# Fast six-axis robot arm for arc welding

**Who needs it and why**
- Suppliers of small welded steel parts. Their robots lose much of each cycle moving between short seams.
- They need a quick, floor-mounted, six-axis jointed arm that also does light handling. Torch, wire feeder and control cabinet come separately.

**Performance**
- Payload 6 kg, its centre of mass up to 50 mm beyond the tool flange and 50 mm off its axis
- Reach 1378 mm, turn axis to wrist centre
- Speeds from base to flange: 210, 190, 210, 400, 400 and 600°/s
- Travel: at least 300° about the vertical, 220° at the elbow and 320° of forearm roll
- Repeatability ±0.1 mm

**Size and supply**
- Arm no heavier than 150 kg without the user's equipment
- Base, with its sockets, within 550 × 350 mm of floor
- 200 V three-phase, 1.5 kW

**Must fit**
- Floor: four M16 bolts on a 260 mm square
- Tool: ISO 9409-1-40-4-M6
- The upper arm carries the user's valve terminal (1.1 kg) and junction box (0.8 kg). Two 4 mm air lines and one signal cable reach the valve terminal from the base.

**Safety and service**
- If control fails, the first three axes must be stopped mechanically from full speed with full payload. Whatever is damaged must be replaceable on site.
- The arm must keep its zero position while switched off and through routine service.

**Conditions**
- Welding spatter, dust, and fixtures that catch loose cables

**Volume and cost**
- 400 a year
- Works cost of the arm under €12,000, with tooling written off over two years

**Design reasoning**

**The reach and the shoulder's torque**

The reach fixes the skeleton. I put the shoulder 150 mm ahead of the turn axis, make the lower arm 570 mm long, and set the roll axis 155 mm above the elbow with the wrist centre 640 mm out. That gives 150 + 570 + √(640² + 155²) = 1378 mm.

Stretched level, the shoulder holds about 18 kg of lower arm at 0.3 m, 25 kg of elbow with the user's equipment at 0.6 m, 9 kg of forearm at 1.0 m, 2 kg of wrist at 1.25 m and the payload at 1.36 m. That is 40.1 kg·m × 9.81 = 393 N m. With the forearm dipped, so that its 155 mm offset also reaches forward, it grows to about 405 N m. A size 40 cycloidal reducer gives 412 N m rated and 1029 N m peak, but 2 % in hand on estimated masses is no proof. The next size up would add weight and cost to two joints.

Its ratio is 120:1, so 210°/s needs 4200 rpm from a 5000 rpm motor. The motor's 4.8 N m would exceed the reducer's rating, so the amplifier limits the current. The stretched arm carries 430 J at full turning speed, which means 64 kg m², and the peak torque brings it there in 0.23 s.

The elbow needs about 120 N m and gets a size 20 unit rated at 167 N m. I use the same 1.5 kW motor on all three axes. It is oversized at the elbow, but the cost aim favours one motor and one spare.

**A turn motor that takes no floor**

A turn motor beside the 286 mm drum adds its 150 mm flange to the footprint. In front, the base becomes 143 + 150 + 266 = 559 mm long, which is too much. So the motor stands upright in the turning head, on the axis. A hollow reducer would let the harness through the middle, but it costs more and pushes the motor aside.

Instead the 17 leads lie in a flat braid, 30 × 14 mm, that rolls round the pedestal inside the drum on a 50 mm radius. That allows 340° of turn.

**An elbow that folds past 180°**

A parallel link would keep the elbow motor down at the shoulder and save 8.1 kg × 9.81 × 0.57 m = 45 N m. But a parallelogram collapses before 180° of travel, and the brief wants 220°. The motor therefore rides on the elbow, which gets 245°.

The lower arm hangs on one side of the head only. A fork would need a second bearing and would block the harness at the shoulder's centre. The price is torsion: 42 kg beyond the elbow, about 0.17 m to the side, twists the arm with some 70 N m. A closed spine, about 90 mm wide, takes this and carries the harness.

**Two motors behind the wrist**

With the payload at its worst corner, the lever from the bend axis is √(145² + 50²) = 153 mm, so bend and roll each see 9.0 N m plus the wrist's own weight. Twist sees 2.9 N m. Strain-wave drives rated at 17, 18 and 7 N m cover this.

A twist motor in line behind the flange would add its 85 mm length. The bend load would rise to about 14 N m, and its leads would have to cross the bend joint. I put both motors in the forearm, 137.5 and 212.5 mm behind the bend axis, each with a toothed belt. Twist goes on through a cross shaft and a mitre pair. Bending then also turns the twist input, and the controller must correct for it.

The roll motor sits at the back of the elbow housing. A double disc coupling joins its reducer to the forearm. It has no backlash, and it keeps the reducer's bearing and the forearm's crossed-roller bearing from fighting each other. The forearm's four leads wind in an open coil round a moulded drum on the roll shaft.

**Stops that bend**

Turn and elbow each hit a soft S355 pin. At 470 MPa the 24 mm turn pin yields at 24³/6 × 470 = 1080 N m, so 430 J bends it through 23°. The elbow's 18 mm pin takes 150 J in 19°. A rubber buffer for 430 J would need more of the turn's travel. The shoulder has room for a bumper at each end of its travel. The moving arm brings 275 J, and its weight pushes on over the stroke. In front, where the lower arm points steeply down, a 330 J bumper stands against 310 J. At the rear the arm lies nearly level and the same bumper would meet 338 J, so a larger one stands there, rated at 420 J. It is 7 mm taller, and the rear travel ends 3° short of level to make room for it. Bent pins are drawn by a thread in their tips.

**Castings for 800 arms**

Tooling must pay back over 800 arms, which rules out large die-casting tools. The structural pieces are sand castings with draft, cored rooms and 3 mm of stock on machined faces. The base doesn't move, so it is grey iron, which is cheap. Every casting from the head outward is A356 aluminium, except one motor seat. An iron lower arm of the same shape would add some 19 kg at 0.3 m, or 56 N m, and overload the shoulder.

The exception is the turn motor's base. It is ductile iron, so that six M12 screws can bear on it directly. At about 40 kN each and a friction of 0.15 they grip 36 kN on a 50 mm radius, or 1.8 kN m against the 1029 N m peak.

Shafts and sleeves are turned C45. Pinions are hobbed and case-hardened 16MnCr5. Brackets are laser-cut and bent 5052, except the lifting bracket, which is sawn from steel angle. The battery cover and harness tray are printed in nylon powder. The strips under the head's rim and the lead drum are moulded. Both forearm covers are the same casting, and all four belt pulleys are alike.

**Putting it together and taking it apart**

The turn reducer goes into the base, then the head, the motor seat and the motor. The lower arm comes with both its reducers fitted. The elbow housing and its drives follow. The forearm, with its wrist and motors, slides in as the last link. The harness goes in with the links, and split glands close on it.

To remove the forearm, the fitter undoes the eight screws of its bearing collar and loosens the coupling with a key through the harness inlet, whose gland comes off first. The leads part at connectors under the elbow cover. With the hood and the lifting bracket off, the turn motor lifts out upward past the shoulder motor. The encoder backup board has two battery sockets, so the new cell goes in before the old one comes out.

**Check against the brief**

- **Payload:** not shown yet. The shoulder is the tightest, about 405 of 412 N m in its worst pose, so the links' estimated masses must be confirmed by weighing. More than 412 N m needs lighter links or a larger reducer.
- **Reach:** met, 1378 mm.
- **Speeds:** met. The large motors need at most 4200 of 5000 rpm, the small ones 5330 of 6000.
- **Travel:** met, 340°, 245° and 360°.
- **Repeatability:** to be tested. I estimate that the shoulder's seat tilts 1 mrad at peak torque, so hard stops will need settling time or a stiffer seat.
- **Mass:** met by estimate. I aim at 130 kg, and even with the user's equipment the arm comes to about 138 kg. Weighing must confirm it.
- **Footprint:** met, about 465 × 300 mm, including the turn pin's socket.
- **Supply:** the motors must be ordered for 200 V. The 1.5 kW is to be measured on a welding cycle, because the turn axis alone can draw that at rated torque and full speed. The other axes come on top, so the amplifiers must limit the sum.
- **Floor and tool faces:** met, M16 on a 260 mm square and four M6 on a 40 mm circle.
- **User's equipment and lines:** met. The lines run with the harness. At the shoulder and elbow it loops outside the castings, in sleeves gripped at both ends; whether fixtures catch these loops or the user's conduit is to be tested. If they do, these need guards.
- **Mechanical stops:** with servo power cut, met by calculation except at the shoulder's front end. The pins at the turn and the elbow and the bumpers at the shoulder are replaceable. At the shoulder's rear end the arm's weight adds about 400 N m × 25/140 = 71 J over the bumper's 25 mm stroke, which makes 346 J against 420. At the front end it adds at most about 220 N m × 22/140 = 35 J, which makes 310 J against 330, too close on estimated masses: the links must be weighed or the bumper enlarged. If the failed control still drives at 1029 N m, 184 J more at the rear makes 530 J and 162 J more in front makes 472 J: missed. The pins miss too, because their 1080 and 460 N m barely exceed the peak torques of the turn and elbow reducers, 1029 and 412 N m. The cabinet must cut the power independently of the control, or the bumpers and pins must grow. A crash test is due.
- **Zero position:** met when switched off and at a cell change, by the backup cell and the second socket. Taking the forearm off parts the bend and twist encoders from the cell and loosens the roll coupling, so all three wrist axes must then be zeroed again. A new belt upsets its axis too. The buyer must be asked whether that is routine; if so, the wrist needs encoders at its joints.
- **Spatter and dust:** to be tested. The elbow cover, rear lid and forearm covers have gaskets and the bearings are sealed, but the head's hood and the connector plate have no gasket, and there is no ingress rating. Both need gaskets, and the loops' plastic sleeves a spatter-proof cover.
- **Cost:** not costed. Parts, labour and tooling must be added up against €12,000. Sand casting, the iron base and the repeated motors, reducers, covers and pulleys serve it.

The harness is the weak spot and stays open. The braid bends on 3.6 times its thickness, the elbow sleeve on 3.7 times its diameter, and the lines at the shoulder twist 121° each way in 0.95 m. These must be held against the cable maker's limits, and the loops widened if needed. Their life needs a test before release.

design.py (build123d, millimetres) builds the pieces and their assembly, and ends with product, the parts list, where each made piece names the folder of its shop programs. Part 1 of 5:

FILE: design.py
"""Each link is drawn in its own frame, with the lower arm upright and the forearm level: x forward, y to the motor side, z up."""

import math
from collections import namedtuple
from functools import cache, partial

from build123d import *


# Axes
SHOULDER_X, SHOULDER_Z = 150, 450
ARM_LENGTH = 570
ROLL_Z = 155
FOREARM_LENGTH = 640
FLANGE_X = 95

# Ranges from the upright zero; each main axis meets its stop OVERRUN degrees past either end
TURN_RANGE, SHOULDER_RANGE, ELBOW_RANGE, OVERRUN = (-170, 170), (-87, 155), (-85, 160), 1

# Stretched, with 6 kg, at full speed and with its rotor, the turn axis carries 430 J, the shoulder 275 J and the elbow 150 J.
# Turn and elbow meet a long pin of soft steel, which bends at its socket's mouth and is renewed after a crash: 1080 N m through 23 degrees at 18 kN, and 460 N m through 19 degrees at 13 kN
StopPin = namedtuple("StopPin", "d socket length sleeve r")
TURN_PIN, ELBOW_PIN, PIN_SLEEVE = StopPin(24, 50, 75, 28, 185), StopPin(18, 32, 48, 24, 98), 20  # the last is the length of the urethane on each tip
TURN_STOP_ANGLE, DOG_SIZE, DOG_FROM = 157, (50, 30, 20), 146  # the steel dog under the head's ear
DOG_SCREW_R, DOG_DOWEL_R, DOG_DOWEL, EAR_SCREW_R, EAR_SCREW_PITCH, EAR_SEAT_Z = 158, 176, 12, 188, 16, 181
# The shoulder's flanks press one of two bumpers. The rear one, on which the level arm's weight pushes too, takes 420 J in a stroke of 25, the front one 330 J in 22
Buffer = namedtuple("Buffer", "d h lug")
REAR_BUFFER, FRONT_BUFFER = Buffer(62, 54, (44, 66)), Buffer(54, 47, (40, 62))
BUFFER_GRIP, BUFFER_R, BUFFER_Y = 8, 140, -153

BASE_YAW, TURN, LEAN, ELBOW_DIP, ROLL = 102, 78, 74, 23.5, -84
BEND = 90
RISER = 111.5

# Shop
STOCK, DRAFT, MOULD_DRAFT, BLEND, LEAD_IN, PLAY = 3, 1.5, 0.6, 4, 0.6, 0.05
EDGE_BREAK = 0.3  # on the square edges of the castings' machined faces
SHAFT_FIT, MILLED_FIT = 0.02, 0.06  # on the diameter: a pilot's clearance, and what is added in a seat that is too wide for the boring head
PRESS, RING_FIT, SHRINK_FIT = 0.02, 0.01, 0.08  # interference of the roll bearing, of a ball bearing's inner ring (and its outer ring's clearance) and of the seal's sleeve
RING_GRIP = 0.3  # a bearing's clamp stands this far off its face, so that it bears on the ring
PITCH = {3: 0.5, 4: 0.7, 5: 0.8, 6: 1, 8: 1.25, 10: 1.5, 12: 1.75, 16: 2, 20: 1.5}  # M20 is a cable gland's fine thread
CLEAR = {3: 3.4, 4: 4.5, 5: 5.5, 6: 6.6, 8: 9, 10: 11, 12: 13.5, 16: 18}
HEAD_D = {3: 5.5, 4: 7, 5: 8.5, 6: 10, 8: 13, 10: 16, 12: 18}
WASHER = {10: (10.5, 20, 2), 12: (13, 24, 2.5), 16: (17, 30, 3)}  # ISO 7089: bore, outside, thickness

# Large servomotor, 150 frame
MOTOR_SQUARE, MOTOR_CORNER, MOTOR_FLANGE, MOTOR_PCD, MOTOR_PILOT = 150, 96, 12, 165, 130
MOTOR_R, MOTOR_BODY, MOTOR_LENGTH = 72, 103, 155
MOTOR_SHAFT, MOTOR_SHAFT_END, MOTOR_KEY = 22, 28, 6
DRIVE_WALL = 32  # from the motor's face to the reducer's

Cycloid = namedtuple("Cycloid", "hub case flange flange_at flange_t length pcd bolt bolt_length hub_pcd hub_bolt dowel face_ring module")
RV40 = Cycloid(135, 160, 190, 18, 24, 65, 175, 8, 40, 100, 12, 12, 68, 1.0)
RV20 = Cycloid(105, 124, 145, 16, 20, 56, 135, 6, 30, 76, 10, 8, 50, 0.8)
CASE_BOLTS = [11.25 + 22.5 * k for k in range(16)]
HUB_BOLTS, HUB_DOWEL = (-35, 0, 35, 145, 180, 215), 120  # the pilot centres the carrier, one diamond pin clocks it, and the screws' grip carries the torque
HUB_PILOT, DOWEL_LENGTH, DOWEL_IN = 4, 20, 11
O_RING, GROOVES = 3, {3: (4, 2.3), 1.5: (2, 1.15)}  # width and depth, by the cord
PINION_TEETH, CRANK_TEETH, RING_PINS, BACKLASH = 18, 54, 40, 0.06
SLEEVE_D, SLEEVE_FROM, SLEEVE_TO, TEETH_FROM, TEETH_TO = 35, 5, 33.5, 47, 59
CONE_FROM, CONE_D = 29, 20  # the sleeve ends in a cone, which clears the hob and leads into the seal
SEAL_D, SEAL_DEPTH = 50, 13

# The harness runs in a guard sleeve, which a split gland grips where it enters or leaves a casting; the gland on the shoulder axis swivels
GUARD_D, GLAND_HOLE, GLAND_SIZE, GLAND_PITCH = 26, 38, (76, 46, 14), 60
# Round the turn axis the 17 leads lie in a flat braid, which rolls on a radius of 50; over the elbow the 12 that are left lie in a slim one, which bends on 66 at the least
BAND_WIDTH, BAND_T, BAND_CORNER, SLIM_D = 30, 14, 4, 18

# Small servomotor, 60 frame
SMALL_SQUARE, SMALL_LENGTH, SMALL_PCD, SMALL_PILOT, SMALL_SHAFT, SMALL_SHAFT_END, FLAT = 60, 85, 70, 50, 8, 16, 3.5

Wave = namedtuple("Wave", "flange case length pcd bolt bolts hub hub_pcd hub_bolts ratio eye case_ring hub_ring")
SIX = [30 + 60 * k for k in range(6)]
FOUR = [45 + 90 * k for k in range(4)]
TEN = [30 * k for k in range(12) if k % 6]
THIN_RING, WRIST_RING, PLUG_D = 1.5, 39, 11  # the cord and the usual bore of the wrist's O-rings; a sealing plug
WAVE20 = Wave(93, 72, 30, 82, 4, [a + b for a in (0, 90, 180, 270) for b in (-15, 15)], 50, 40, [30 * k - 15 for k in range(8)], 80, PLUG_D, WRIST_RING, 25)
WAVE17 = Wave(80, 62, 28, 71, 4, [60 * k for k in range(6)], 44, 32, TEN, 80, 14, 60, WRIST_RING)
WAVE14 = Wave(70, 55, 22, 62.5, 3, SIX, 36, 17, SIX, 50, PLUG_D, WRIST_RING, 0)
WAVE_FLANGE, WAVE_MOUTH, GENERATOR_END, GENERATOR_HUB = 4, 30, 11, 16  # the third from the output's face
END_WASHER, CLAMP_GAP = (4.3, 10, 1), 0.2  # each wave generator is clamped by an end screw; its shaft ends this much short
BEND_PORT, BEND_PORT_ANGLE, TWIST_PORT, FLANGE_DOWEL = 25.5, 30, 17, 15.5  # grease holes and the tool flange's dowel, from their axes; a 15 mm grease coupler passes the bend belt

# Base; four M16 bolts on a 260 square
FOOT, FOOT_T, FOOT_PITCH = 300, 20, 260
DRUM_R, DRUM_TOP, BASE_WALL = 143, 169, 8
BOX_X, BOX_HALF, BOX_BOTTOM, BOX_TOP = -238, 108, 12, 130
PEDESTAL_R, RELIEF_R, RELIEF, CHANNEL_R = 101, 133, 6, 118
SADDLE_ANGLE, SADDLE_PAD_Z, SADDLE_N = 210, 21, 19  # the harness is gripped where its loop begins
LOOP_Z, LINER_T = 140, 0.5  # the loop's upper run, and the slide film on the channel's walls
LOOP_BEND = 307 + TURN / 2  # the loop's bend rolls half as far as the head turns
TRAY_ARC, TRAY_R, TRAY_T, TRAY_POSTS, TRAY_POST_R = (72, 212), (102, 133), 4, (82, 122, 162), 107  # under the upper run, where the loop's bend never comes
STOP_BOSS_D = 52
PANEL_T = 5
BIG_PLUG, SMALL_PLUG = (-68, 74, 72), (-20, 63, 48)  # y, z, length
ROUND_PLUG, BATTERY, EARTH = (82, 54), (50, 99), (86, 24)
AIR_INLETS, AIR_THREAD = ((-40, 113), (-19, 113)), 12
PANEL_BOND, BASE_BOND = (-44, 32), (BOX_X + 12, -88, 40)
BOARD_AT, BOARD_SIZE, BOARD_PITCH, BOARD_T, STANDOFF = (BATTERY[0] - 6, BATTERY[1] - 8.5), (40, 13), 33, 1.6, 3  # under the battery cover

# Turning head
RIM_R, RIM_BOTTOM, RIM_TOP = 165, 172, 184
HUB_DROP, HUB_R, HUB_CONE_R = 15, 100, 131  # a hub hangs under the floor, which is 25 thick over the carrier's pilot and tapers out under the wall
HUB_BOTTOM = RIM_BOTTOM - HUB_DROP
TURN_HUB_Z = HUB_BOTTOM + HUB_PILOT
TURN_MOTOR_Z, TURN_CLOCK = TURN_HUB_Z + HUB_DROP + DRIVE_WALL, 45
COLLAR_R, COLLAR_TOP = 147, 190  # the step on the rim, inside its holes
SEAT_Z, SEAT_D, SEAT_SPIGOT = 186, 130, 60
SHOULDER_MOTOR_Y, DISC_R, DISC_Y = -22, 125, -93
POST_Z, POST_X, POST_Y = 396, -2, 108
PAD_X, PAD_Y, PAD_Z, PAD_SIZE, PAD_PITCH = 4, 148, 264, (152, 86), (106, 50)
HEAD_ROWS = [(180, -136, 143, 133, 2.1), (250, -130, 164, 124, 2.3), (320, -124, 200, 118, 2.5), (390, -120, 241, 118, 2.6), (460, -118, 262, 118, 2.6)]
HEAD_WALL, HEAD_BACK_WALL = 9, 15  # the second on the disc's side
DISC_CONE = ((92, 39), (DISC_R, 76))  # radius, and distance from the middle plane
DISC_RIB, DISC_RIBS, FLOOR_TOP = 16, ((56, -58), (104, -30)), 199  # each rib's x and edge
HEAD_OUTLET = (PAD_X, -PAD_Y, PAD_Z)
SHOULDER_LOOP_Y = -226  # where the harness' half circle from the head to the shoulder's centre begins and ends
HARNESS_X, HARNESS_BRACKET_Y, GROMMET_HOLE, GROMMET_WALL = -120, 23, 36, 12
STRIP_R, STRIP_T, STRIP_H, STRIP_ARC, STRIP_END, STRIP_PCD = (147, 166.5, 169.5), 3, 14, 60, 139, 310
STRIP_ANGLES = [STRIP_END - STRIP_ARC * (k + 0.5) for k in range(5)]
STRIP_HOLES = (-22.5, -7.5, 7.5, 22.5)
RIM_BLOCK, RIM_BLOCK_FROM, RIM_BLOCK_ANGLE = (20, 52, 16), 146, STRIP_END - STRIP_ARC  # hangs under the strips' first seam
HOOD_FRONT, HOOD_BACK, HOOD_HALF, HOOD_TOP = -98, -163, 62, 300
HOOD_EAR, HOOD_SEAT = 8, 6  # as cast, and under the screws' heads

# Lower arm
ARM_HALF, ARM_NEAR, ARM_BACK, ARM_WALL = 58, -125, -180, 7
ELBOW_MOTOR_Y, ELBOW_CLOCK = 2, 180
SHOULDER_FACE = SHOULDER_MOTOR_Y - DRIVE_WALL - RV40.flange_at - RV40.flange_t
ELBOW_FACE = ELBOW_MOTOR_Y - DRIVE_WALL - RV20.flange_at - RV20.flange_t
ARM_RIBS = (((54, 372), (0, 340)), ((54, 287), (16, 309)), ((54, 233), (16, 211)), ((54, 175), (0, 198)))
ARM_HOLES = (260, 365)
ZERO_BLOCKS = ((155, -99), (451, -72))  # z and face
SHOULDER_ZERO, ELBOW_ZERO = (-7, 134), (4, -111)  # the zeroing pins, from each axis
SPINE_FRONT, SPINE_BACK, SPINE_HALF, SPINE_WALL, SPINE_END = -145, -204, 43, 9, 478  # the closed tube that takes the torsion
ARM_CLAMPS, ARM_BOND = ((-33, 140), (-33, 350)), (-10, ARM_HOLES[0])
GREASE_PAD, SHOULDER_VENT = (0, -114, 596), (0, -139, -69)

# Elbow housing
BARREL_R, BARREL_BACK, BARREL_FRONT, COLLAR_T, COLLAR_PCD = 68, -60, 226, 12, 118
BULKHEAD_X, BULKHEAD_T, ADAPTER_T, ROLL_VENT_X = 44, 12, 14, 35
ROLL_BEARING, ROLL_BEARING_X, ROLL_TRACK, ROLL_SEAL = (70, 100, 13), 211, 75, 90
ROLL_SHAFT_D, ROLL_PILOT, ROLL_PCD, ROLL_WAY, ROLL_BUSH = 22, 44, 57, 20.5, 15
COUPLING_X, COUPLING_D, COUPLING_LENGTH, COUPLING_HUB, COUPLING_SCREW = 85, 56, 60, 20, 19  # the last from the axis
LEAD_DRUM_X, LEAD_DRUM_D, LEAD_DRUM_WALL, LEAD_DRUM_HOLE, LEAD_SLEEVE = (102, 202.8), (64, 27.4), 2.5, 11.5, 11  # over the coupling and over the shaft
SIDE_Y, SIDE_TOP, SIDE_WALL = 69, 105, 5
SIDE_SCREWS = ((-41, 155), (76, 116), (76, 194))
LAMP, LAMP_Y = (128, 88), 70
ELBOW_INLET = (107, -72, ROLL_Z - COUPLING_SCREW)  # the key reaches the roll coupling's rear screw through it
VALVE_OUTLET, VALVE_GLAND, VALVE_CLIP = (*ELBOW_INLET[:2], 180), 20, (68, -43)  # the valves' lines leave the housing here and are held on the deck
ELBOW_SOCKETS, ELBOW_CLIP, CLIP_N, SOCKET_SIZE = ((16, 128), (16, 159)), (40, 184), 11.5, (24, 30, 12)  # under the side cover
DECK_Z, DECK_SCREWS = 230, [(x, y) for x in (-30, 110) for y in (-22, 22)]
LID_PCD, LID_T, LID_ANGLES = 126, 3, SIX
GASKET_T, GASKET, GASKET_LAND = 1, 0.8, 5  # each cover's gasket, free and squeezed, and its width

# Forearm and wrist
CHEEK_R, CHEEK_Y, FORK_Y, FORK_X, BODY_X = 48, 48, 38, -95, -264
COVER_H, COVER_WALL, COVER_SEAT, COVER_TIP = 23, 4, 8, 57
COVER_SCREWS = [(BODY_X - 42, 0)] + [(x, z) for x in (-183, -69) for z in (-42, 42)] + [(COVER_TIP - 7, 0)]
TIP_PLAN = [(40, -18), (COVER_TIP, -6, 6), (COVER_TIP, 6, 6), (40, 18)]  # the lug of the foremost screw
BEND_MOTOR_X, TWIST_MOTOR_X = -137.5, -212.5  # belts 375-5M and 525-5M
MOTOR_PLATE, PLATE_PITCH, PLATE_T = (108, 62), (96, 48), 3
PULLEY_TEETH, PULLEY_OD, PULLEY_Y, PULLEY_LENGTH, PULLEY_FLANGE, PULLEY_SCREW, BELT_WIDTH = 20, 30.7, 50, 14, 4.5, 9, 9
WRIST_R, WRIST_Y, NOSE_X, NOSE_T = 44, 35.5, 54, 5
MITRE_TEETH, MITRE_BACK, MITRE_SCREW = 20, 23, 15  # module 1
SLEEVE_END, SNAP_RING, SNAP_GROOVE = 20, (13.1, 16.6, 1), 1.1  # from the mitres' apex; a snap ring for a 16 mm bore, and its groove's width
BEND_SEAL, CROSS_SEAL = (8, 12, 3), (10, 14, 3)  # they keep the wrist's grease from the belts
TWIST_SEAT, CROSS_SEAT, CROSS_PCD, CROSS_Y = 26, 42, 51, 30
FLANGE_D, FLANGE_BORE, FLANGE_PCD, FLANGE_T = 50, 25, 40, 16  # ISO 9409-1-40-4-M6
CLAMP_PAD, CLAMP_PAD_Z = ((-205, -24), (-165, -24)), 51
FOREARM_SOCKETS, FOREARM_WINDOW = (-209, -241), (-292, -260, -20, 20)  # under the left cover
ROLL_ZERO, CHEEK_ZERO, WRIST_FLAT = (-378, 35, 0), (-48, 43, 47), 41  # for the pins of the zeroing gauges

# Dress: bent brackets have their holes as (distance from the outer corner, across, diameter)
Bracket = namedtuple("Bracket", "t width foot leg angle foot_holes leg_holes")
BEND_RADIUS, BRACKET_CORNER = 1.5, 4  # the first in thicknesses
LIFT_BACK, LIFT_CLAMP = -39, (27, -17)
LIFTING = Bracket(6, 240, 50, 50, 90, [(POST_X - LIFT_BACK, y, 11) for y in (-POST_Y, POST_Y)], [(28, y, 24) for y in (-82, 82)])
DECK_BACK, DECK_Y, SLOPE = -70, 22, 69
SHELF, SHELF_T, SHELF_RISE, SHELF_Y = (215, 190), 6, 12, 40
SHELF_SCREWS = [(u, y) for u in (30, 62) for y in (-40, 88)]
DECK = Bracket(4, 156, 222, 80, SLOPE, [(x - DECK_BACK, y - DECK_Y, d) for (x, y), d in [*((spot, CLEAR[6]) for spot in DECK_SCREWS), (VALVE_CLIP, CLEAR[4])]],
               [(u, y - DECK_Y, CLEAR[6]) for u, y in SHELF_SCREWS])
BOX_AT, BOX_SIZE, BOX_PITCH = (104, 22), (160, 110, 100), (174, 60)
GLAND_U, GLAND_Y, GLAND_N = 120, 108, 36
FITTING_THREAD, CLINCH_HOLE = 32, 6.4
GLAND_BRACKET = Bracket(3, 46, 46, 60, 90, [(36, y, 5.5) for y in (-14, 14)], [(GLAND_N, 0, FITTING_THREAD + 0.5)])
FITTING_X, FITTING_Y, FITTING_N = 155, 72, 30
FITTING_BRACKET = Bracket(3, 52, 44, 56, 90, [(30, y, 5.5) for y in (-16, 16)], [(FITTING_N, 0, FITTING_THREAD + 0.5)])
VALVE_SCREWS = ((45, 0), (45, 60))
WRIST_BRACKET_AT, WRIST_CLAMP = (-224, -50), (56, 16)
WRIST_BRACKET = Bracket(3, 70, 72, 20, 90, [(x - WRIST_BRACKET_AT[0], WRIST_BRACKET_AT[1] - y, 4.5) for x, y in CLAMP_PAD], [])
HARNESS_BRACKET = Bracket(3, 30, 28, 48, 90, [(19, y, 5.5) for y in (-7.5, 7.5)], [(36, 0, 4.5)])
CONDUIT, CLAMP_N = 34, 25  # the conduit is drawn without its corrugation

WAYS = {"+X": (1, 0, 0), "-X": (-1, 0, 0), "+Y": (0, 1, 0), "-Y": (0, -1, 0), "+Z": (0, 0, 1), "-Z": (0, 0, -1)}
ON_FLOOR = (Align.CENTER, Align.CENTER, Align.MIN)


def facing(way, origin=(0, 0, 0)):
    """The plane through origin that looks along way."""
    return Plane(origin, x_dir=(0, 1, 0) if way[1] == "X" else (1, 0, 0), z_dir=WAYS[way])


def polar(r, angle):
    return r * math.cos(math.radians(angle)), r * math.sin(math.radians(angle))


def ring(way, centre, pcd, angles):
    """The points of a bolt circle."""
    return [tuple(facing(way, centre).from_local_coords((*polar(pcd / 2, a), 0))) for a in angles]


def grid(way, centre, pitch):
    """The four corners of a bolt pattern."""
    return [tuple(facing(way, centre).from_local_coords((i * pitch[0] / 2, j * pitch[1] / 2, 0))) for i, j in ((-1, -1), (1, -1), (1, 1), (-1, 1))]


def moved(point, way, by):
    return tuple(Vector(point) + Vector(WAYS[way]) * by)


def outline(plane, points, radius=0):
    """A polygon on a plane; a third number rounds that corner, else radius does."""
    with BuildSketch(plane) as sketch:
        Polygon(*[p[:2] for p in points], align=None)
        for p in points:
            if r := (p[2] if len(p) > 2 else radius):
                fillet(sketch.vertices().sort_by_distance(p[:2])[0], r)
    return sketch.sketch


def spin(profile, plane=Plane.XY, mode=Mode.ADD):
    """Revolves (radius, height) points about the plane's normal."""
    side = Plane(plane.origin, x_dir=plane.x_dir, z_dir=-plane.y_dir)
    revolve(outline(side, profile), Axis(plane.origin, plane.z_dir), mode=mode)


def pad(plane, points, height, radius=0, taper=0, mode=Mode.ADD):
    """Extrudes a polygon along the plane's normal."""
    face = outline(plane, points, radius).face()
    if face.normal_at().dot(plane.z_dir) < 0:
        face = -face
    extrude(face, height, taper=taper, mode=mode)


def boss(plane, spots, d, height, taper=0, mode=Mode.ADD):
    """Round bosses or holes that stand on a plane."""
    with Locations(plane), Locations(*spots):
        if taper:
            Cone(d / 2, d / 2 - height * math.tan(math.radians(taper)), height, align=ON_FLOOR, mode=mode)
        else:
            Cylinder(d / 2, height, align=ON_FLOOR, mode=mode)


def blend(casting, radius=BLEND):
    """Rounds the edges in which the last feature meets the casting."""
    fillet(casting.edges(Select.NEW), radius)


def rect(x0, x1, y0, y1):
    return [(x0, y0), (x1, y0), (x1, y1), (x0, y1)]


def octagon(square, corner):
    """A square whose corners are cut off at that distance from its middle."""
    a, b = square / 2, corner * math.sqrt(2) - square / 2
    return [(a, -b), (a, b), (b, a), (-b, a), (-a, b), (-a, -b), (-b, -a), (b, -a)]


def hexagon(across):
    return [polar(across / math.sqrt(3), 60 * k) for k in range(6)]


def oval(plane, x0, x1, y0, y1, fullness):
    """A closed curve between these limits: fullness 2 is an ellipse, more is squarer."""
    swell = lambda v: math.copysign(abs(v) ** (2 / fullness), v) if abs(v) > 1e-9 else 0
    points = [plane.from_local_coords(((x0 + x1) / 2 + (x1 - x0) / 2 * swell(c), (y0 + y1) / 2 + (y1 - y0) / 2 * swell(s), 0))
              for c, s in (polar(1, 15 * k) for k in range(24))]
    return Face(Wire([Edge.make_spline(points, periodic=True, parameters=list(range(25)))]))


def stadium(plane, x0, x1, r):
    with BuildSketch(plane) as sketch:
        with Locations(((x0 + x1) / 2, 0)):
            SlotCenterToCenter(x1 - x0, 2 * r)
    return sketch.sketch


def teeth(plane, count, module, phase=0):
    """An involute gear's outline, 20 degrees, with a tooth at the angle phase."""
    pitch, pressure = count * module / 2, math.radians(20)
    base, root, tip = pitch * math.cos(pressure), pitch - 1.25 * module, pitch + module
    involute = lambda a: math.tan(a) - a
    half = lambda r: math.degrees((math.pi * module / 2 - BACKLASH) / 2 / pitch + involute(pressure) - involute(math.acos(min(base / r, 1))))
    radii = [root + (tip - root) * k / 5 for k in range(6)]
    edges = []
    for k in range(count):
        at = lambda r, side, step=0: plane.from_local_coords((*polar(r, phase + 360 * (k + step) / count + side * half(r)), 0))
        edges += [Edge.make_spline([at(r, -1) for r in radii]), Edge.make_three_point_arc(at(tip, -1), at(tip, 0), at(tip, 1)),
                  Edge.make_spline([at(r, 1) for r in radii[::-1]]), Edge.make_three_point_arc(at(root, 1), at(root, 0, 0.5), at(root, -1, 1))]
    return Face(Wire(edges))


# Machined features. way is the side from which the tool comes, spots lie on the finished face.
Cut = namedtuple("Cut", "kind way spots d depth under", defaults=(0,))


def faced(way, spots, size, inside=0, height=STOCK + 2):
    """Cut down to its plane: a disc round an opening of that inside diameter, an open face (w, h), or a field with round corners (w, h, r)."""
    return Cut("face", way, spots, size, height, inside)


def seat(way, spot, d, depth, cored=0):
    """A bore with a lead-in: bored H7 up to 100."""
    return Cut("seat", way, [spot], d + MILLED_FIT * (d > 100), depth, cored)


def groove(way, spot, ring_bore, cord=O_RING):
    """For an O-ring on a face."""
    width, depth = GROOVES[cord]
    return Cut("groove", way, [spot], ring_bore + cord, depth, width)


def pocket(way, spot, d, depth, cored=0):
    return Cut("pocket", way, [spot], d, depth, cored)


def journal(way, spot, d, depth, cast):
    return Cut("journal", way, [spot], d, depth, cast)


def faced_ring(way, spot, d, inside, height):
    """Cut down to its plane round a boss, which stays."""
    return Cut("ring", way, [spot], d, height, inside)


def drilled(way, spots, d, depth):
    return Cut("drill", way, spots, d, depth)


def sunk(way, spots, d, depth):
    """A flat-bottomed counterbore."""
    return Cut("sink", way, spots, d, depth)


def reamed(way, spots, d, depth):
    return Cut("ream", way, spots, d, depth, depth + 2)


def tapped(way, spots, d, depth, drill=0):
    return Cut("tap", way, spots, d, depth, drill or depth + 3 * PITCH[d])


def core_d(cut):
    """The drill that goes before a tap or reamer."""
    return round(cut.d - PITCH[cut.d] + 0.001, 1) if cut.kind == "tap" else cut.d - 0.2


def point_length(d):
    """Of a 140 degree drill."""
    return d / 2 * math.tan(math.radians(20))


def cutter(cut):
    """What a feature takes away at one spot."""
    with BuildPart() as tool:
        if cut.kind == "face" and isinstance(cut.d, tuple):
            w, h, *corner = cut.d
            pad(Plane.XY, rect(-w / 2, w / 2, -h / 2, h / 2), cut.depth, *corner)
        elif cut.kind == "face":
            Cylinder(cut.d / 2, cut.depth, align=ON_FLOOR)
        elif cut.kind == "ring":
            spin(rect(cut.under / 2, cut.d / 2, 0, cut.depth))
        else:
            r, low = cut.d / 2, -cut.depth
            if cut.kind == "seat":
                spin([(0, 0), (r + LEAD_IN, 0), (r, -LEAD_IN), (r, low), (0, low)])
            elif cut.kind == "journal":
                spin([(r - LEAD_IN, 0), (cut.under / 2 + 2, 0), (cut.under / 2 + 2, low), (r, low), (r, -LEAD_IN)])
            elif cut.kind == "groove":
                spin(rect(r - cut.under / 2, r + cut.under / 2, low, 0))
            elif cut.kind in ("pocket", "sink"):
                spin(rect(0, r, low, 0))
            elif cut.kind == "drill":
                spin([(0, 0), (r, 0), (r, low), (0, low - point_length(cut.d))])
            else:
                core = core_d(cut)
                spin([(0, 0), (r, 0), (r, low), (core / 2, low), (core / 2, -cut.under), (0, -cut.under - point_length(core))])
    return tool.part.solid()


def machine(cuts):
    """Takes the features out of the part that is being built."""
    tools = [(cut, cutter(cut)) for cut in cuts.values()]
    for facing_first in (True, False):
        if placed := [tool.moved(facing(cut.way, spot).location) for cut, tool in tools for spot in cut.spots if (cut.kind in ("face", "ring")) == facing_first]:
            add(placed, mode=Mode.SUBTRACT)


def motor_side(way, centre, rv, washers=True):
    """The seats of a large motor, its shaft seal and the carrier's screws, which bear on hardened washers unless the piece is iron."""
    floor = moved(centre, way, -5)
    _, seat_d, washer = WASHER[rv.hub_bolt] if washers else (0, HEAD_D[rv.hub_bolt] + 1, 0)
    return {
        "motor pilot": seat(way, centre, MOTOR_PILOT, 5),
        "seal seat": seat(way, floor, SEAL_D, SEAL_DEPTH - 5),
        "pinion way": pocket(way, moved(centre, way, -SEAL_DEPTH), SEAL_D - 8, DRIVE_WALL - SEAL_DEPTH + 0.5),
        "carrier screw heads": sunk(way, ring(way, floor, rv.hub_pcd, HUB_BOLTS), seat_d + 1, rv.hub_bolt + washer + 0.5),
        "carrier screws": drilled(way, ring(way, floor, rv.hub_pcd, HUB_BOLTS), CLEAR[rv.hub_bolt], DRIVE_WALL - 3),
        "motor screws": tapped(way, ring(way, centre, MOTOR_PCD, FOUR), 10, 21),
    }


def carrier_side(way, centre, rv, rim, floor=HUB_PILOT, clock=0):
    """The recess in which a cycloidal reducer's case turns, and its carrier's pilot, seal and dowel; rim and floor are heights over the carrier's face."""
    return {
        "case room": pocket(way, moved(centre, way, rim), rv.flange + 6, rim - floor, rv.flange),
        "case room floor": faced(way, [moved(centre, way, floor)], rv.flange + 6, height=STOCK),
        **({"case relief": pocket(way, moved(centre, way, floor), rv.case + 6, floor - HUB_PILOT)} if floor > HUB_PILOT else {}),
        "carrier pilot": seat(way, moved(centre, way, HUB_PILOT), rv.hub, HUB_PILOT),
        "carrier seal": groove(way, centre, rv.face_ring),
        "carrier dowel": reamed(way, ring(way, centre, rv.hub_pcd, [HUB_DOWEL + clock]), rv.dowel, DOWEL_LENGTH - DOWEL_IN + 1),
    }


def gland_screws(way, centre, drill=0):
    return tapped(way, ring(way, centre, GLAND_PITCH, (0, 180)), 5, 10, drill)


def case_side(name, way, centre, rv):
    """The seat of a cycloidal reducer's case."""
    return {
        f"{name} face": faced(way, [centre], rv.flange + 18, rv.case - 10),
        f"{name} pilot": seat(way, centre, rv.case, rv.length - rv.flange_at - rv.flange_t + 2, rv.case - 2 * STOCK),
        f"{name} screws": tapped(way, ring(way, centre, rv.pcd, CASE_BOLTS), rv.bolt, rv.bolt_length - rv.flange_t + 3),
    }


# ---------------------------------------------------------------- Base

PEDESTAL_Z = TURN_HUB_Z - RV40.flange_at - RV40.flange_t
PANEL_Z = (BOX_BOTTOM + BOX_TOP) / 2
PANEL_SCREWS = [(y, z) for y in (-BOX_HALF + 8, BOX_HALF - 8) for z in (BOX_BOTTOM + 8, BOX_TOP - 8)]
ZERO_PAD, ZERO_PAD_Z = (-172, 66), 146
BASE_SADDLE = polar(CHANNEL_R, SADDLE_ANGLE)
TURN_SOCKET = (*polar(TURN_PIN.r, TURN_STOP_ANGLE - 180), RIM_BOTTOM - 5 - TURN_PIN.length)
TRAY_SCREWS = ring("+Z", (0, 0, PEDESTAL_Z), 2 * TRAY_POST_R, TRAY_POSTS)
DRAIN_PLUG, DRAIN_Z, DUCT_END = (-160, 0, 141), PEDESTAL_Z - 24, -175


@cache
def base_skin():
    with BuildPart() as skin:
        pad(Plane.XY.offset(-STOCK), rect(-FOOT / 2, FOOT / 2, -FOOT / 2, FOOT / 2), FOOT_T + STOCK, radius=22, taper=DRAFT)
        fillet(skin.edges().group_by(Axis.Z)[-1], 2)
        spin([(0, FOOT_T - 2), (DRUM_R + 5, FOOT_T - 2), (DRUM_R + 3, FOOT_T + 10, 30), (DRUM_R, DRUM_TOP + STOCK), (0, DRUM_TOP + STOCK)])
        with BuildPart() as box:
            pad(Plane.XY.offset(BOX_BOTTOM), rect(BOX_X - STOCK - 1, -60, -BOX_HALF - 1, BOX_HALF + 1), BOX_TOP - BOX_BOTTOM, taper=1)
            fillet(box.edges().group_by(Axis.Z)[-1].filter_by(Axis.X), 5)
        boss(Plane.XY.offset(FOOT_T - 1), [p[:2] for p in grid("+Z", (0, 0, 0), (FOOT_PITCH, FOOT_PITCH))], 36, 2 + STOCK, taper=8)
        lid = Plane.XY.offset(BOX_TOP - 1)
        pad(lid, [(-146, 45), (-146, 88), (-182, 92), (-200, 56), (-172, 40)], ZERO_PAD_Z - BOX_TOP + 1 + STOCK, radius=4, taper=5)
        blend(skin)
        pad(lid, rect(-222, -168, -76, -2), 3, radius=4, taper=10)
        pad(lid, rect(-160, -120, -96, -14), 7, radius=4, taper=10)
        pad(lid, rect(-229, -204, -99, -68), 4, radius=3, taper=10)
        boss(lid, [(-196, -80)], 40, 6, taper=12)
        boss(lid, [(-211, 93), (-223, -8), (-222, -21), (-213, -96)], 12, 5, taper=10)
        boss(lid, [(-176, 9)], 14, 5, taper=10)
        boss(lid, [DRAIN_PLUG[:2]], 20, DRAIN_PLUG[2] - BOX_TOP + 1 + STOCK, taper=5)
        # The socket of the turn axis' stop pin stands on the floor beside the foot and is webbed to the drum
        extrude(stadium(Plane.XY.offset(-STOCK).rotated((0, 0, TURN_STOP_ANGLE - 180)), DRUM_R - 10, TURN_PIN.r, STOP_BOSS_D / 2 + 2), TURN_SOCKET[2] + STOCK, taper=DRAFT)
    return skin.part


@cache
def base_rooms():
    """The harness channel round the pedestal with the connector box, and the hollow under the pedestal."""
    inner, floor = RV40.case / 2 - STOCK, PEDESTAL_Z - 28
    with BuildPart() as channel:
        pad(Plane.YZ.offset(BOX_X - 40), rect(-BOX_HALF + 9, BOX_HALF - 9, BOX_BOTTOM + 8, BOX_TOP - 8), 200, radius=16)
        boss(Plane.XY, [(0, 0)], 2 * PEDESTAL_R + 4, DRUM_TOP, mode=Mode.SUBTRACT)
        spin([(0, floor), (inner, floor, 4), (inner, PEDESTAL_Z + STOCK), (PEDESTAL_R, PEDESTAL_Z + STOCK), (PEDESTAL_R, RELIEF + BASE_WALL, 6),
              (DRUM_R - BASE_WALL + 2, RELIEF + BASE_WALL, 6), (DRUM_R - BASE_WALL, DRUM_TOP + STOCK), (DRUM_R - BASE_WALL - 2, DRUM_TOP + 35), (0, DRUM_TOP + 35)])
        boss(Plane.XY.offset(RELIEF), [BASE_SADDLE], 22, SADDLE_PAD_Z - RELIEF, taper=5, mode=Mode.SUBTRACT)
        boss(Plane.XY.offset(RELIEF), [spot[:2] for spot in TRAY_SCREWS], 20, PEDESTAL_Z + STOCK - RELIEF, taper=1, mode=Mode.SUBTRACT)
        # The earth stud's boss stands on a rib in the connector box
        x, y, z = BASE_BOND
        pad(Plane.YZ.offset(x + 2), [(-BOX_HALF, z - 9), (y + 9, z - 9, 8), (y + 9, z + 9, 8), (-BOX_HALF, z + 9)], 14, mode=Mode.SUBTRACT)
        boss(facing("-X", BASE_BOND).offset(-3), [(0, 0)], 15, 3 + STOCK, taper=5, mode=Mode.SUBTRACT)
        # A duct leads the reducer's old grease under the harness loop and up to the plug on the box
        duct = [(DUCT_END, DRAIN_Z - 10, 3), (2 - PEDESTAL_R, DRAIN_Z - 10), (2 - PEDESTAL_R, DRAIN_Z + 9), (-DRUM_R + 6, DRAIN_Z + 9), (-DRUM_R + 6, BOX_TOP), (DUCT_END, BOX_TOP)]
        pad(facing("-Y", (0, 10, 0)), duct, 20, mode=Mode.SUBTRACT)
    with BuildPart() as under:
        spin([(0, -35), (RELIEF_R - 2, -35), (RELIEF_R, -STOCK), (RELIEF_R - 1, RELIEF, 3), (PEDESTAL_R - BASE_WALL, RELIEF, 6), (PEDESTAL_R - BASE_WALL, floor - BASE_WALL, 12), (0, floor - BASE_WALL)])
    return [channel.part, under.part]


BASE_CUTS = {
    "foot": faced("-Z", [(25, 0, 0)], (FOOT + 52, FOOT + 2)),
    "bolt holes": drilled("-Z", grid("-Z", (0, 0, 0), (FOOT_PITCH, FOOT_PITCH)), CLEAR[16], FOOT_T + 7),
    "dowel holes": reamed("-Z", grid("-Z", (0, 0, 0), (190, FOOT_PITCH)), 8, FOOT_T + 2),
    "drain holes": drilled("-Z", ring("-Z", (0, 0, RELIEF), 2 * CHANNEL_R, FOUR), 7, BASE_WALL + 1),
    "drain slot": faced("-Z", [(0, -FOOT / 2 + 10, 4)], (20, 40, 6), height=4),
    "drum rim": faced("+Z", [(0, 0, DRUM_TOP)], 2 * DRUM_R + 4, 2 * (DRUM_R - BASE_WALL) - 4),
    **case_side("reducer", "+Z", (0, 0, PEDESTAL_Z), RV40),
    "bolt seats": faced("+Z", grid("+Z", (0, 0, FOOT_T + 1), (FOOT_PITCH, FOOT_PITCH)), 38),
    "zeroing pad": faced("+Z", [(ZERO_PAD[0] - 2, ZERO_PAD[1], ZERO_PAD_Z)], (62, 64, 10)),
    "zeroing pad holes": tapped("+Z", ring("+Z", (*ZERO_PAD, ZERO_PAD_Z), 26, (0, 90, 180, 270)), 5, 9),
    "zeroing pin hole": reamed("+Z", [(*ZERO_PAD, ZERO_PAD_Z)], 6, 9),
    "panel face": faced("-X", [(BOX_X, 0, PANEL_Z - 6)], (2 * BOX_HALF + 4, BOX_TOP - BOX_BOTTOM + 16), height=8),
    "panel screws": tapped("-X", [(BOX_X, y, z) for y, z in PANEL_SCREWS], 5, 11),
    "earth seat": faced("-X", [BASE_BOND], 17),
    "earth screw": tapped("-X", [BASE_BOND], 4, 9),
    "stop pin socket": reamed("+Z", [TURN_SOCKET], TURN_PIN.d, TURN_PIN.socket),
    "tray seats": faced("+Z", TRAY_SCREWS, 20),
    "tray screws": tapped("+Z", TRAY_SCREWS, 4, 10),
    "saddle screw": tapped("+Z", [(*BASE_SADDLE, SADDLE_PAD_Z)], 4, 10),
    "drain plug seat": faced("+Z", [DRAIN_PLUG], 22),
    "drain plug": tapped("+Z", [DRAIN_PLUG], 8, 12, DRAIN_PLUG[2] - DRAIN_Z + 2),
    "grease duct": tapped("-X", [(DUCT_END, 0, DRAIN_Z)], 10, 13, 104),
}


@cache
def base_casting():
    with BuildPart() as base:
        add(base_skin())
        add(base_rooms(), mode=Mode.SUBTRACT)
    return base.part


def make_harness_tray():
    """The upper run of the turn loop slides on it; a round nose ends it at each side."""
    (inner, outer), top = TRAY_R, LOOP_Z - BAND_T / 2
    section = [(inner, top), (outer, top), (outer, top - 12), (outer - TRAY_T, top - 12), (outer - TRAY_T, top - TRAY_T, 2), (inner, top - TRAY_T)]
    with BuildPart() as part:
        revolve(outline(Plane.XZ.rotated((0, 0, TRAY_ARC[0])), section), Axis.Z, TRAY_ARC[1] - TRAY_ARC[0])
        for angle in TRAY_ARC:
            boss(Plane.YZ.rotated((0, 0, angle)).offset(inner + 1), [(0, top - 6.5)], 12.8, outer - inner - 2)
        spots = [spot[:2] for spot in TRAY_SCREWS]
        boss(Plane.XY.offset(PEDESTAL_Z), spots, 14, top - PEDESTAL_Z)
        boss(Plane.XY.offset(PEDESTAL_Z), spots, CLEAR[4], top - PEDESTAL_Z, mode=Mode.SUBTRACT)
        boss(Plane.XY.offset(PEDESTAL_Z + 3), spots, 8, top - PEDESTAL_Z, mode=Mode.SUBTRACT)
    return part.part


def make_base():
    with BuildPart() as base:
        add(base_casting())
        machine(BASE_CUTS)
    return base.part


# ---------------------------------------------------------------- Turning head

SHOULDER = (SHOULDER_X, SHOULDER_MOTOR_Y, SHOULDER_Z)
SHOULDER_HUB = moved(SHOULDER, "-Y", DRIVE_WALL)
HOOD_SCREWS = [(-122, y) for y in (-HOOD_HALF - 9, HOOD_HALF + 9)]
DOG_AT = Rot(0, 0, TURN_STOP_ANGLE) * Pos(0, 0, RIM_BOTTOM) * Rot(180, 0, 0)
DOG_SCREW, DOG_PIN, *EAR_SCREWS = [tuple((DOG_AT * Pos(r, y, 0)).position) for r, y in ((DOG_SCREW_R, 0), (DOG_DOWEL_R, 0), (EAR_SCREW_R, -EAR_SCREW_PITCH / 2), (EAR_SCREW_R, EAR_SCREW_PITCH / 2))]
HARNESS_SCREWS = [(HARNESS_X + across, HARNESS_BRACKET_Y + s) for s, across, _ in HARNESS_BRACKET.foot_holes]
PAD_CLAMP = (-54, -PAD_Y, PAD_Z)
GREASE_Y = -40
GREASE_Z = SHOULDER_Z + 97
CASE_FLOOR = RV40.flange_at - RV40.bolt - 2
# The arm's frames at its two stops, and the bumpers' seats, which lie parallel to its drafted flanks
SHOULDER_STOPS = [(Pos(SHOULDER_X, 0, SHOULDER_Z) * Rot(0, end + side * OVERRUN, 0), side, kind) for end, side, kind in zip(SHOULDER_RANGE, (-1, 1), (REAR_BUFFER, FRONT_BUFFER))]
SLANT = math.tan(math.radians(DRAFT))
FLANK_X = ARM_HALF + 1.5 - (BUFFER_Y - ARM_BACK) * SLANT
BUFFER_SEATS = [arm * Plane((side * (FLANK_X + kind.h), BUFFER_Y, BUFFER_R), x_dir=(0, 0, 1), z_dir=(-side, -SLANT, 0)).location for arm, side, kind in SHOULDER_STOPS]
BUFFER_THREAD = tapped("+Z", [(0, 0, 0)], 12, 22, 27)
MOTOR_BASE_H, MOTOR_BASE_SQUARE, MOTOR_BASE_CORNER, SPIGOT_H = TURN_MOTOR_Z - SEAT_Z, 146, 8, 4


def roof(z):
    """Shapes the stock under a flat face as a low roof, which gives it its draft."""
    edge = RIM_R + 2
    pad(Plane.YZ.offset(-2 * RIM_R), [(0, z - 2 * STOCK), (edge, z - STOCK), (edge, z - 30), (-edge, z - 30), (-edge, z - STOCK)], 4 * RIM_R, mode=Mode.SUBTRACT)


def head_loft(inset=0):
    """The cup's outside, or a surface just under it."""
    return [oval(Plane.XY.offset(z), x0 + inset, x1 - inset, inset - half, half - inset, n) for z, x0, x1, half, n in HEAD_ROWS]

@cache
def head_casting():
    """Its outside draws along y from the middle plane, and so does its room: the ribs run that way."""
    disc = facing("-Y", (SHOULDER_X, 0, SHOULDER_Z))
    pad_plan = rect(-PAD_SIZE[0] / 2 - 4, PAD_SIZE[0] / 2 + 4, -PAD_SIZE[1] / 2 - 4, PAD_SIZE[1] / 2 + 4)
    with BuildPart() as floor:
        # The floor is thick round the motor base, and two ribs carry the disc down to it
        pad(Plane.XY.offset(RIM_BOTTOM), rect(-170, 170, -150, 150), FLOOR_TOP - RIM_BOTTOM)
        for x, edge in DISC_RIBS:
            pad(facing("-Y", (0, edge, 0)), rect(x, x + DISC_RIB, RIM_BOTTOM, 400), 140 + edge, taper=-DRAFT)
            fillet(floor.edges(Select.NEW).filter_by_position(Axis.Z, FLOOR_TOP - 0.1, FLOOR_TOP + 0.1), 6)
        pad(facing("-Y", (0, -72, 0)), [(24, 315), (24, 420), (200, 420), (200, 330), (130, 315)], 60, taper=-DRAFT)
    with BuildPart() as room:
        loft([oval(Plane.XY.offset(z + 2 * (z > HEAD_ROWS[0][0]) - 1), x0 + HEAD_WALL, x1 - HEAD_WALL - 3, HEAD_BACK_WALL - half, half - HEAD_WALL, n) for z, x0, x1, half, n in HEAD_ROWS])
        add(floor.part, mode=Mode.SUBTRACT)
    with BuildPart() as lugs:
        # The bumpers' lugs stand on the right pad's edges
        root = -90
        for arm, side, kind in SHOULDER_STOPS:
            x, (thick, wide) = FLANK_X + kind.h - (root - BUFFER_Y) * SLANT, kind.lug
            pad(Plane(arm * facing("-Y", (0, root, 0)).location), rect(side * x, side * (x + thick), BUFFER_R - wide / 2 - 2, BUFFER_R + wide / 2 + 2), root - BUFFER_Y + wide / 2, radius=6, taper=DRAFT)
        pad(facing("-Y", (PAD_X + PAD_SIZE[0] / 2, root, PAD_Z)), rect(-10, 13, -26, 0), root + PAD_Y - 2, taper=DRAFT)  # a web, so that no wedge of sand stands between lug and pad
        pad(facing("-Y", HEAD_OUTLET), rect(-PAD_SIZE[0] / 2 + 2, PAD_SIZE[0] / 2 - 2, -PAD_SIZE[1] / 2 + 2, PAD_SIZE[1] / 2 - 2), 40, radius=16, taper=-3, mode=Mode.SUBTRACT)
    with BuildPart() as cup:
        loft(head_loft())
        for side in ("+Y", "-Y"):
            pad(facing(side, (PAD_X, 0, PAD_Z)).offset(80), pad_plan, PAD_Y + STOCK - 80, radius=20, taper=3)
            blend(cup)
        # The lug beside the left pad
        loft([outline(facing("-Y", (0, y, 0)), plan, 4) for y, plan in ((140, rect(100, 146, 221, 250)), (0, rect(82, 150, 210, 315)))])
        blend(cup)
        add(lugs.part)
        add(room.part, mode=Mode.SUBTRACT)
        for side in ("+Y", "-Y"):
            pad(facing(side, (PAD_X, 0, PAD_Z)).offset(80), rect(-42, 42, -26, 26), PAD_Y - 92, radius=12, taper=2, mode=Mode.SUBTRACT)
        slope = [(-150, 240), (-117, 261), (-20, POST_Z - 12), (36, POST_Z - 12)]
        pad(facing("-Y", (0, 140, 0)), slope + [(56, 352, 60), (112, 322, 70), (178, 336, 60), (206, 360), (206, 480), (-150, 480)], 166, taper=1, mode=Mode.SUBTRACT)
        pad(Plane.YZ.offset(205), [(110, 327), (-45, 452), (-110, 452), (-110, 480), (110, 480)], 80, mode=Mode.SUBTRACT)
        pad(facing("-Y", (0, -20, 0)), slope + [(80, POST_Z - 12), (80, 430), (207, 430), (207, 480), (-150, 480)], 120, taper=-1, mode=Mode.SUBTRACT)
        pad(Plane.XY.offset(FLOOR_TOP), rect(-150, -90, -HOOD_HALF - 18, HOOD_HALF + 18), 200, mode=Mode.SUBTRACT)
        # Room for the arm's hub, for its zeroing block and for the motor
        boss(disc.offset(-DISC_Y - 1), [(0, 0)], RV40.flange + 20, 60, taper=-3, mode=Mode.SUBTRACT)
        pad(disc.offset(-DISC_Y - 1), [(-20, -138), (140, -138), (140, 40), (-20, 40)], 60, taper=-3, mode=Mode.SUBTRACT)
        boss(facing("+Y", SHOULDER).offset(-2), [(0, 0)], 2 * MOTOR_CORNER + 8, 160, mode=Mode.SUBTRACT)
    with BuildPart() as hub:
        spin([(0, HUB_BOTTOM - 2 * STOCK), (HUB_R - 12, HUB_BOTTOM - 2 * STOCK), (HUB_CONE_R + 10, RIM_BOTTOM - 2), (0, RIM_BOTTOM - 2)])
        roof(HUB_BOTTOM)
    with BuildPart() as head:
        spin([(0, RIM_BOTTOM - 3 * STOCK), (RIM_R, RIM_BOTTOM - 3 * STOCK), (RIM_R, RIM_TOP - 1, 3), (COLLAR_R + 1, RIM_TOP + 1, 2), (COLLAR_R, COLLAR_TOP, 2), (RIM_R - 50, COLLAR_TOP + 4), (0, COLLAR_TOP + 4)])
        pad(Plane((0, 0, RIM_TOP - 0.5), x_dir=(1, 0, 0), z_dir=(0, SLANT, 1)), [(-120, 108), (-176, 92, 10), (-192, 60, 10), (1 - RIM_R, 0), (-120, 0)], RIM_BOTTOM - RIM_TOP - STOCK * 2)
        roof(RIM_BOTTOM)
        add(hub.part)
        # The block under the hood
        pad(Plane.XY.offset(RIM_TOP - 2), [(-80, -HOOD_HALF - 18), (-80, HOOD_HALF + 18), (-132, HOOD_HALF + 18, 4), (-134, HOOD_HALF + 2), (HOOD_BACK + 11, HOOD_HALF + 2, 16), (HOOD_BACK - 2, 0, 80),
                                           (HOOD_BACK + 11, -HOOD_HALF - 2, 16), (-134, -HOOD_HALF - 2), (-132, -HOOD_HALF - 18, 4)], FLOOR_TOP - RIM_TOP + 2)
        add(cup.part)
        # The motor base's well, with a bay for its nipple
        well = Plane.XY.rotated((0, 0, TURN_CLOCK)).offset(SEAT_Z - 2)
        pad(well, octagon(MOTOR_BASE_SQUARE + 5, MOTOR_CORNER + 2), FLOOR_TOP - SEAT_Z + 4, radius=8, taper=-3, mode=Mode.SUBTRACT)
        pad(well, rect(-10, 10, 60, MOTOR_CORNER), FLOOR_TOP - SEAT_Z + 4, radius=8, taper=-3, mode=Mode.SUBTRACT)
        boss(Plane.XY.offset(SEAT_Z - 3), [(0, 0)], SEAT_D + 6, STOCK + 3, taper=25)
        for side in ("+Y", "-Y"):
            with BuildPart() as post:
                pad(facing(side, (8, 0, POST_Z + STOCK - 35)).offset(98), rect(-26.5, 26.5, -35, 35), 21, radius=3, taper=DRAFT)
                s = WAYS[side][1]
                pad(Plane.YZ.offset(-20), [(s * 97, 366), (s * 112, 328), (s * 97, 328)], 56, mode=Mode.SUBTRACT)
        # The shoulder disc, with its web to the right post, the motor's octagon, three tapped bosses and the zeroing lug
        spin([(0, 30), (84, 30), DISC_CONE[0], (*DISC_CONE[1], 8), (DISC_R - 0.5, -DISC_Y, 2), (0, -DISC_Y)], disc)
        pad(facing("-Y", (0, -73, 0)), [(26, 370), (26, 440), (60, 440), (80, 370)], -73 - DISC_Y - 1)
        pad(disc.offset(-SHOULDER_MOTOR_Y - STOCK), octagon(MOTOR_SQUARE + 6, MOTOR_CORNER - 1), 26, radius=6, taper=-DRAFT)
        for angle, r, y in ((90, 112, 52), (51, 107, 39), (129, 107, 39)):
            boss(disc.offset(y), [polar(r, angle)], 20, 82 - y, taper=-DRAFT)
        for angle in (51, 129):
            pad(disc.offset(40), [polar(107, angle + 5), polar(107, angle - 5), polar(75, angle - 7), polar(75, angle + 7)], 20)
        pad(disc.offset(-GREASE_Y - 9), rect(-35, 35, 70, GREASE_Z - SHOULDER_Z + STOCK), 26, radius=3)
        pad(disc.offset(80), rect(-25, 25, DISC_R - 10, 144), -DISC_Y - 81, radius=3)
        boss(disc.offset(70), [polar(DISC_R - 3, -27)], 14, -DISC_Y - 71)
        floor_y = CASE_FLOOR + STOCK - SHOULDER_HUB[1]
        spin([(0, floor_y), (RV40.flange / 2 - 1, floor_y, 3), (RV40.flange / 2 + 1, 130), (0, 130)], disc, Mode.SUBTRACT)
    return head.part


STRIP_SCREWS = ring("+Z", (0, 0, RIM_BOTTOM), STRIP_PCD, [a + b for a in STRIP_ANGLES for b in STRIP_HOLES])
DISC_HOLES = ring("-Y", (SHOULDER_X, -66, SHOULDER_Z), 220, (25, 150, 177))
HEAD_CUTS = {
    "hub face": faced("-Z", [(0, 0, HUB_BOTTOM)], (2 * HUB_R + 30, 2 * HUB_R + 30), height=2 * STOCK + 2),
    "underside": faced_ring("-Z", (0, 0, RIM_BOTTOM), 2 * RIM_R + 80, 2 * HUB_CONE_R, 2 * STOCK + 2),
    "turn carrier pilot": seat("-Z", (0, 0, HUB_BOTTOM), RV40.hub, HUB_PILOT),
    "motor base pilot": seat("-Z", (0, 0, TURN_HUB_Z), SEAT_SPIGOT, SEAT_Z - TURN_HUB_Z + STOCK + 1),
    "turn carrier screws": drilled("-Z", ring("+Z", (0, 0, TURN_HUB_Z), RV40.hub_pcd, [a + TURN_CLOCK for a in HUB_BOLTS]), CLEAR[12], SEAT_Z - TURN_HUB_Z + STOCK + 2),
    "turn carrier seal": groove("-Z", (0, 0, TURN_HUB_Z), RV40.face_ring),
    "turn carrier dowel": reamed("-Z", ring("-Z", (0, 0, TURN_HUB_Z), RV40.hub_pcd, [HUB_DOWEL - TURN_CLOCK]), RV40.dowel, DOWEL_LENGTH - DOWEL_IN + 1),
    "harness way": pocket("-Z", (HARNESS_X, 0, HUB_BOTTOM), GROMMET_HOLE + 8, FLOOR_TOP - GROMMET_WALL - HUB_BOTTOM),
    "grommet seat": pocket("-Z", (HARNESS_X, 0, FLOOR_TOP - GROMMET_WALL), GROMMET_HOLE, GROMMET_WALL + 1),
    "strip screws": tapped("-Z", STRIP_SCREWS, 5, 14, 15),
    "ear screws": drilled("-Z", EAR_SCREWS, CLEAR[6], 13),
    "rim holes": tapped("-Z", ring("+Z", (0, 0, RIM_BOTTOM), 2 * RIM_R - 10, (136, 141)), 4, 14),
    "large rim hole": tapped("-Z", ring("+Z", (0, 0, RIM_BOTTOM), 2 * RIM_R - 10, (149,)), 8, 14),
    "dog screw": tapped("-Z", [DOG_SCREW], 10, 18, 22),
    "dog dowel": reamed("-Z", [DOG_PIN], DOG_DOWEL, 13),
    **carrier_side("-Y", SHOULDER_HUB, RV40, SHOULDER_HUB[1] - DISC_Y, CASE_FLOOR),
    "right pad": faced("-Y", [HEAD_OUTLET], (PAD_SIZE[0] + 6, PAD_SIZE[1] + 6, 10), height=40),
    "harness outlet": pocket("-Y", HEAD_OUTLET, GLAND_HOLE, 14),
    "gland screws": tapped("-Y", ring("-Y", HEAD_OUTLET, GLAND_PITCH, (90, 270)), 5, 10),
    "right post": faced("-Y", [(0, 12 - POST_Y, POST_Z + 11)], (88, 22, 10), height=26),
    "conduit clamp screw": tapped("-Y", [PAD_CLAMP], 5, 10),
    "right pad holes": tapped("-Y", grid("-Y", (PAD_X, -PAD_Y, PAD_Z), PAD_PITCH), 8, 13),
    "motor face": faced("+Y", [SHOULDER], 2 * MOTOR_CORNER + 6),
    **motor_side("+Y", SHOULDER, RV40),
    "left post": faced("+Y", [(8, POST_Y - 12, POST_Z + 11)], (80, 22, 10), height=26),
    "left pad": faced("+Y", [(PAD_X, PAD_Y, PAD_Z)], (PAD_SIZE[0] + 6, PAD_SIZE[1] + 6)),
    "left pad holes": tapped("+Y", grid("+Y", (PAD_X, PAD_Y, PAD_Z), PAD_PITCH), 8, 13),
    "boss holes": tapped("+Y", ring("-Y", (SHOULDER_X, -39, SHOULDER_Z), 214, (51, 129)), 6, 10),
    "top boss hole": tapped("+Y", [(SHOULDER_X, -52, SHOULDER_Z + 112)], 6, 10),
    "disc hole seats": sunk("+Y", [moved(spot, "+Y", 14) for spot in DISC_HOLES], 9, 14),
    "disc holes": tapped("+Y", DISC_HOLES, 6, 10),
    "zeroing lug hole": reamed("+Y", [(SHOULDER_X + SHOULDER_ZERO[0], -80, SHOULDER_Z + SHOULDER_ZERO[1])], 8, 16),
    "motor base seat": faced("+Z", [(0, 0, SEAT_Z)], SEAT_D + 4, SEAT_SPIGOT - 2),
    "ear screw seats": sunk("+Z", [(x, y, RIM_TOP) for x, y, _ in EAR_SCREWS], 12, RIM_TOP - EAR_SEAT_Z),
    "bracket screws": tapped("+Z", [(POST_X, y, POST_Z) for y in (-POST_Y, POST_Y)], 10, 22),
    "deck screws": tapped("+Z", [(x, y, FLOOR_TOP) for x, y in HOOD_SCREWS + HARNESS_SCREWS], 5, 12),
    "lug holes": tapped("+Z", [(SHOULDER_X + x, -86, SHOULDER_Z + 144) for x in (-17, 17)], 4, 7),
    "grease pad": faced("+Z", [(SHOULDER_X, GREASE_Y + 1, GREASE_Z)], (80, 22, 5), height=8),
    "grease way": tapped("+Z", [(SHOULDER_X, GREASE_Y, GREASE_Z)], 8, 9, 78),
}


def make_turning_head():
    with BuildPart() as head:
        add(head_casting())
        machine(HEAD_CUTS)
        add([cutter(BUFFER_THREAD).moved(at * Pos(0, 0, 1)) for at in BUFFER_SEATS], mode=Mode.SUBTRACT)
    return head.part


TURN_NIPPLE = (0, MOTOR_BASE_SQUARE / 2, -16)
MOTOR_BASE_CUTS = {
    "spigot's end": faced("-Z", [(0, 0, -MOTOR_BASE_H - SPIGOT_H)], (SEAT_SPIGOT + 10, SEAT_SPIGOT + 10)),
    "spigot": journal("-Z", (0, 0, -MOTOR_BASE_H - SPIGOT_H), SEAT_SPIGOT - SHAFT_FIT, SPIGOT_H, 2 * MOTOR_CORNER),
    "seal groove": groove("-Z", (0, 0, -MOTOR_BASE_H), RV40.face_ring),
    "motor face": faced("+Z", [(0, 0, 0)], (MOTOR_BASE_SQUARE + 4, MOTOR_BASE_SQUARE + 4)),
    **motor_side("+Z", (0, 0, 0), RV40, washers=False),
    "pinion way": pocket("+Z", (0, 0, -SEAL_DEPTH), SEAL_D - 8, MOTOR_BASE_H + 5 - SEAL_DEPTH),
    "motor screws": tapped("+Z", ring("+Z", (0, 0, 0), MOTOR_PCD, FOUR), 10, MOTOR_BASE_H + 3, MOTOR_BASE_H + 1),
}
MOTOR_BASE_GREASE = {"grease thread": tapped("+Y", [TURN_NIPPLE], 6, 8), "grease way": drilled("+Y", [TURN_NIPPLE], 4, 54)}


@cache
def motor_base_casting():
    foot = Plane.XY.offset(-MOTOR_BASE_H - STOCK)
    with BuildPart() as casting:
        pad(foot, octagon(MOTOR_BASE_SQUARE, MOTOR_CORNER - 1), MOTOR_BASE_H + 2 * STOCK, radius=MOTOR_BASE_CORNER, taper=1)
        boss(facing("-Z", foot.origin), [(0, 0)], SEAT_SPIGOT + 2 * STOCK, SPIGOT_H, taper=5)
        boss(facing("-Z", (0, 0, STOCK)), [(0, 0)], MOTOR_PILOT - 2 * STOCK, 5, taper=10, mode=Mode.SUBTRACT)
    return casting.part


def make_motor_base():
    """Carries the turn motor under the shoulder disc's overhang, and is the hard seat of the carrier's screws."""
    with BuildPart() as part:
        add(motor_base_casting())
        machine(MOTOR_BASE_CUTS | MOTOR_BASE_GREASE)
    return part.part


def hood_plan(inset):
    """The hood's outline, or, with a wall's inset, that of its room, which is open to the front."""
    front, half = HOOD_FRONT + (20 if inset else 0), HOOD_HALF - inset
    return [(front, -half, 7), (front, half, 7), (HOOD_BACK + 12 + inset, half, 24 - inset), (HOOD_BACK + inset, 0, 80), (HOOD_BACK + 12 + inset, -half, 24 - inset)]


HOOD_CUTS = {
    "foot": faced("-Z", [((HOOD_FRONT + HOOD_BACK) / 2, 0, FLOOR_TOP)], (HOOD_FRONT - HOOD_BACK + 6, 2 * HOOD_HALF + 40)),
    "screw holes": drilled("-Z", [(x, y, FLOOR_TOP) for x, y in HOOD_SCREWS], CLEAR[5], HOOD_EAR + 2),
    "screw seats": sunk("+Z", [(x, y, FLOOR_TOP + HOOD_EAR) for x, y in HOOD_SCREWS], 10, HOOD_EAR - HOOD_SEAT),
}


@cache
def hood_casting():
    with BuildPart() as hood:
        foot = Plane.XY.offset(FLOOR_TOP - STOCK)
        pad(foot, hood_plan(0), HOOD_TOP - FLOOR_TOP + STOCK, taper=DRAFT)
        fillet(hood.faces().sort_by(Axis.Z)[-1].edges(), 3.5)
        pad(foot, rect(HOOD_SCREWS[0][0] - 9, HOOD_SCREWS[0][0] + 9, HOOD_SCREWS[0][1] - 7, HOOD_SCREWS[1][1] + 7), HOOD_EAR + STOCK, radius=6, taper=DRAFT)
        pad(foot.offset(-1), hood_plan(5), HOOD_TOP - FLOOR_TOP + STOCK - 5, taper=DRAFT, mode=Mode.SUBTRACT)
    return hood.part


def make_hood():
    with BuildPart() as hood:
        add(hood_casting())
        machine(HOOD_CUTS)
    return hood.part


# ---------------------------------------------------------------- Lower arm

ARM_INLET, ARM_OUTLET = (0, SPINE_BACK, 0), (0, SPINE_BACK + GLAND_SIZE[1] / 2 + 2, SPINE_END)
ELBOW_STOP_ANGLE = 90 - sum(ELBOW_RANGE) / 2  # of the housing's stop pin, above forward
ELBOW_DOG = 180 - (ELBOW_RANGE[1] - ELBOW_RANGE[0]) / 2 - OVERRUN - math.degrees(math.asin(ELBOW_PIN.sleeve / 2 / ELBOW_PIN.r))  # of the two dogs' flanks, from the arm's middle


def arm_plane(y):
    """Looks toward the motors; a point on it is (x, -z)."""
    return facing("+Y", (0, y, 0))


def up_arm(points):
    return [(p[0], -p[1], *p[2:]) for p in points]
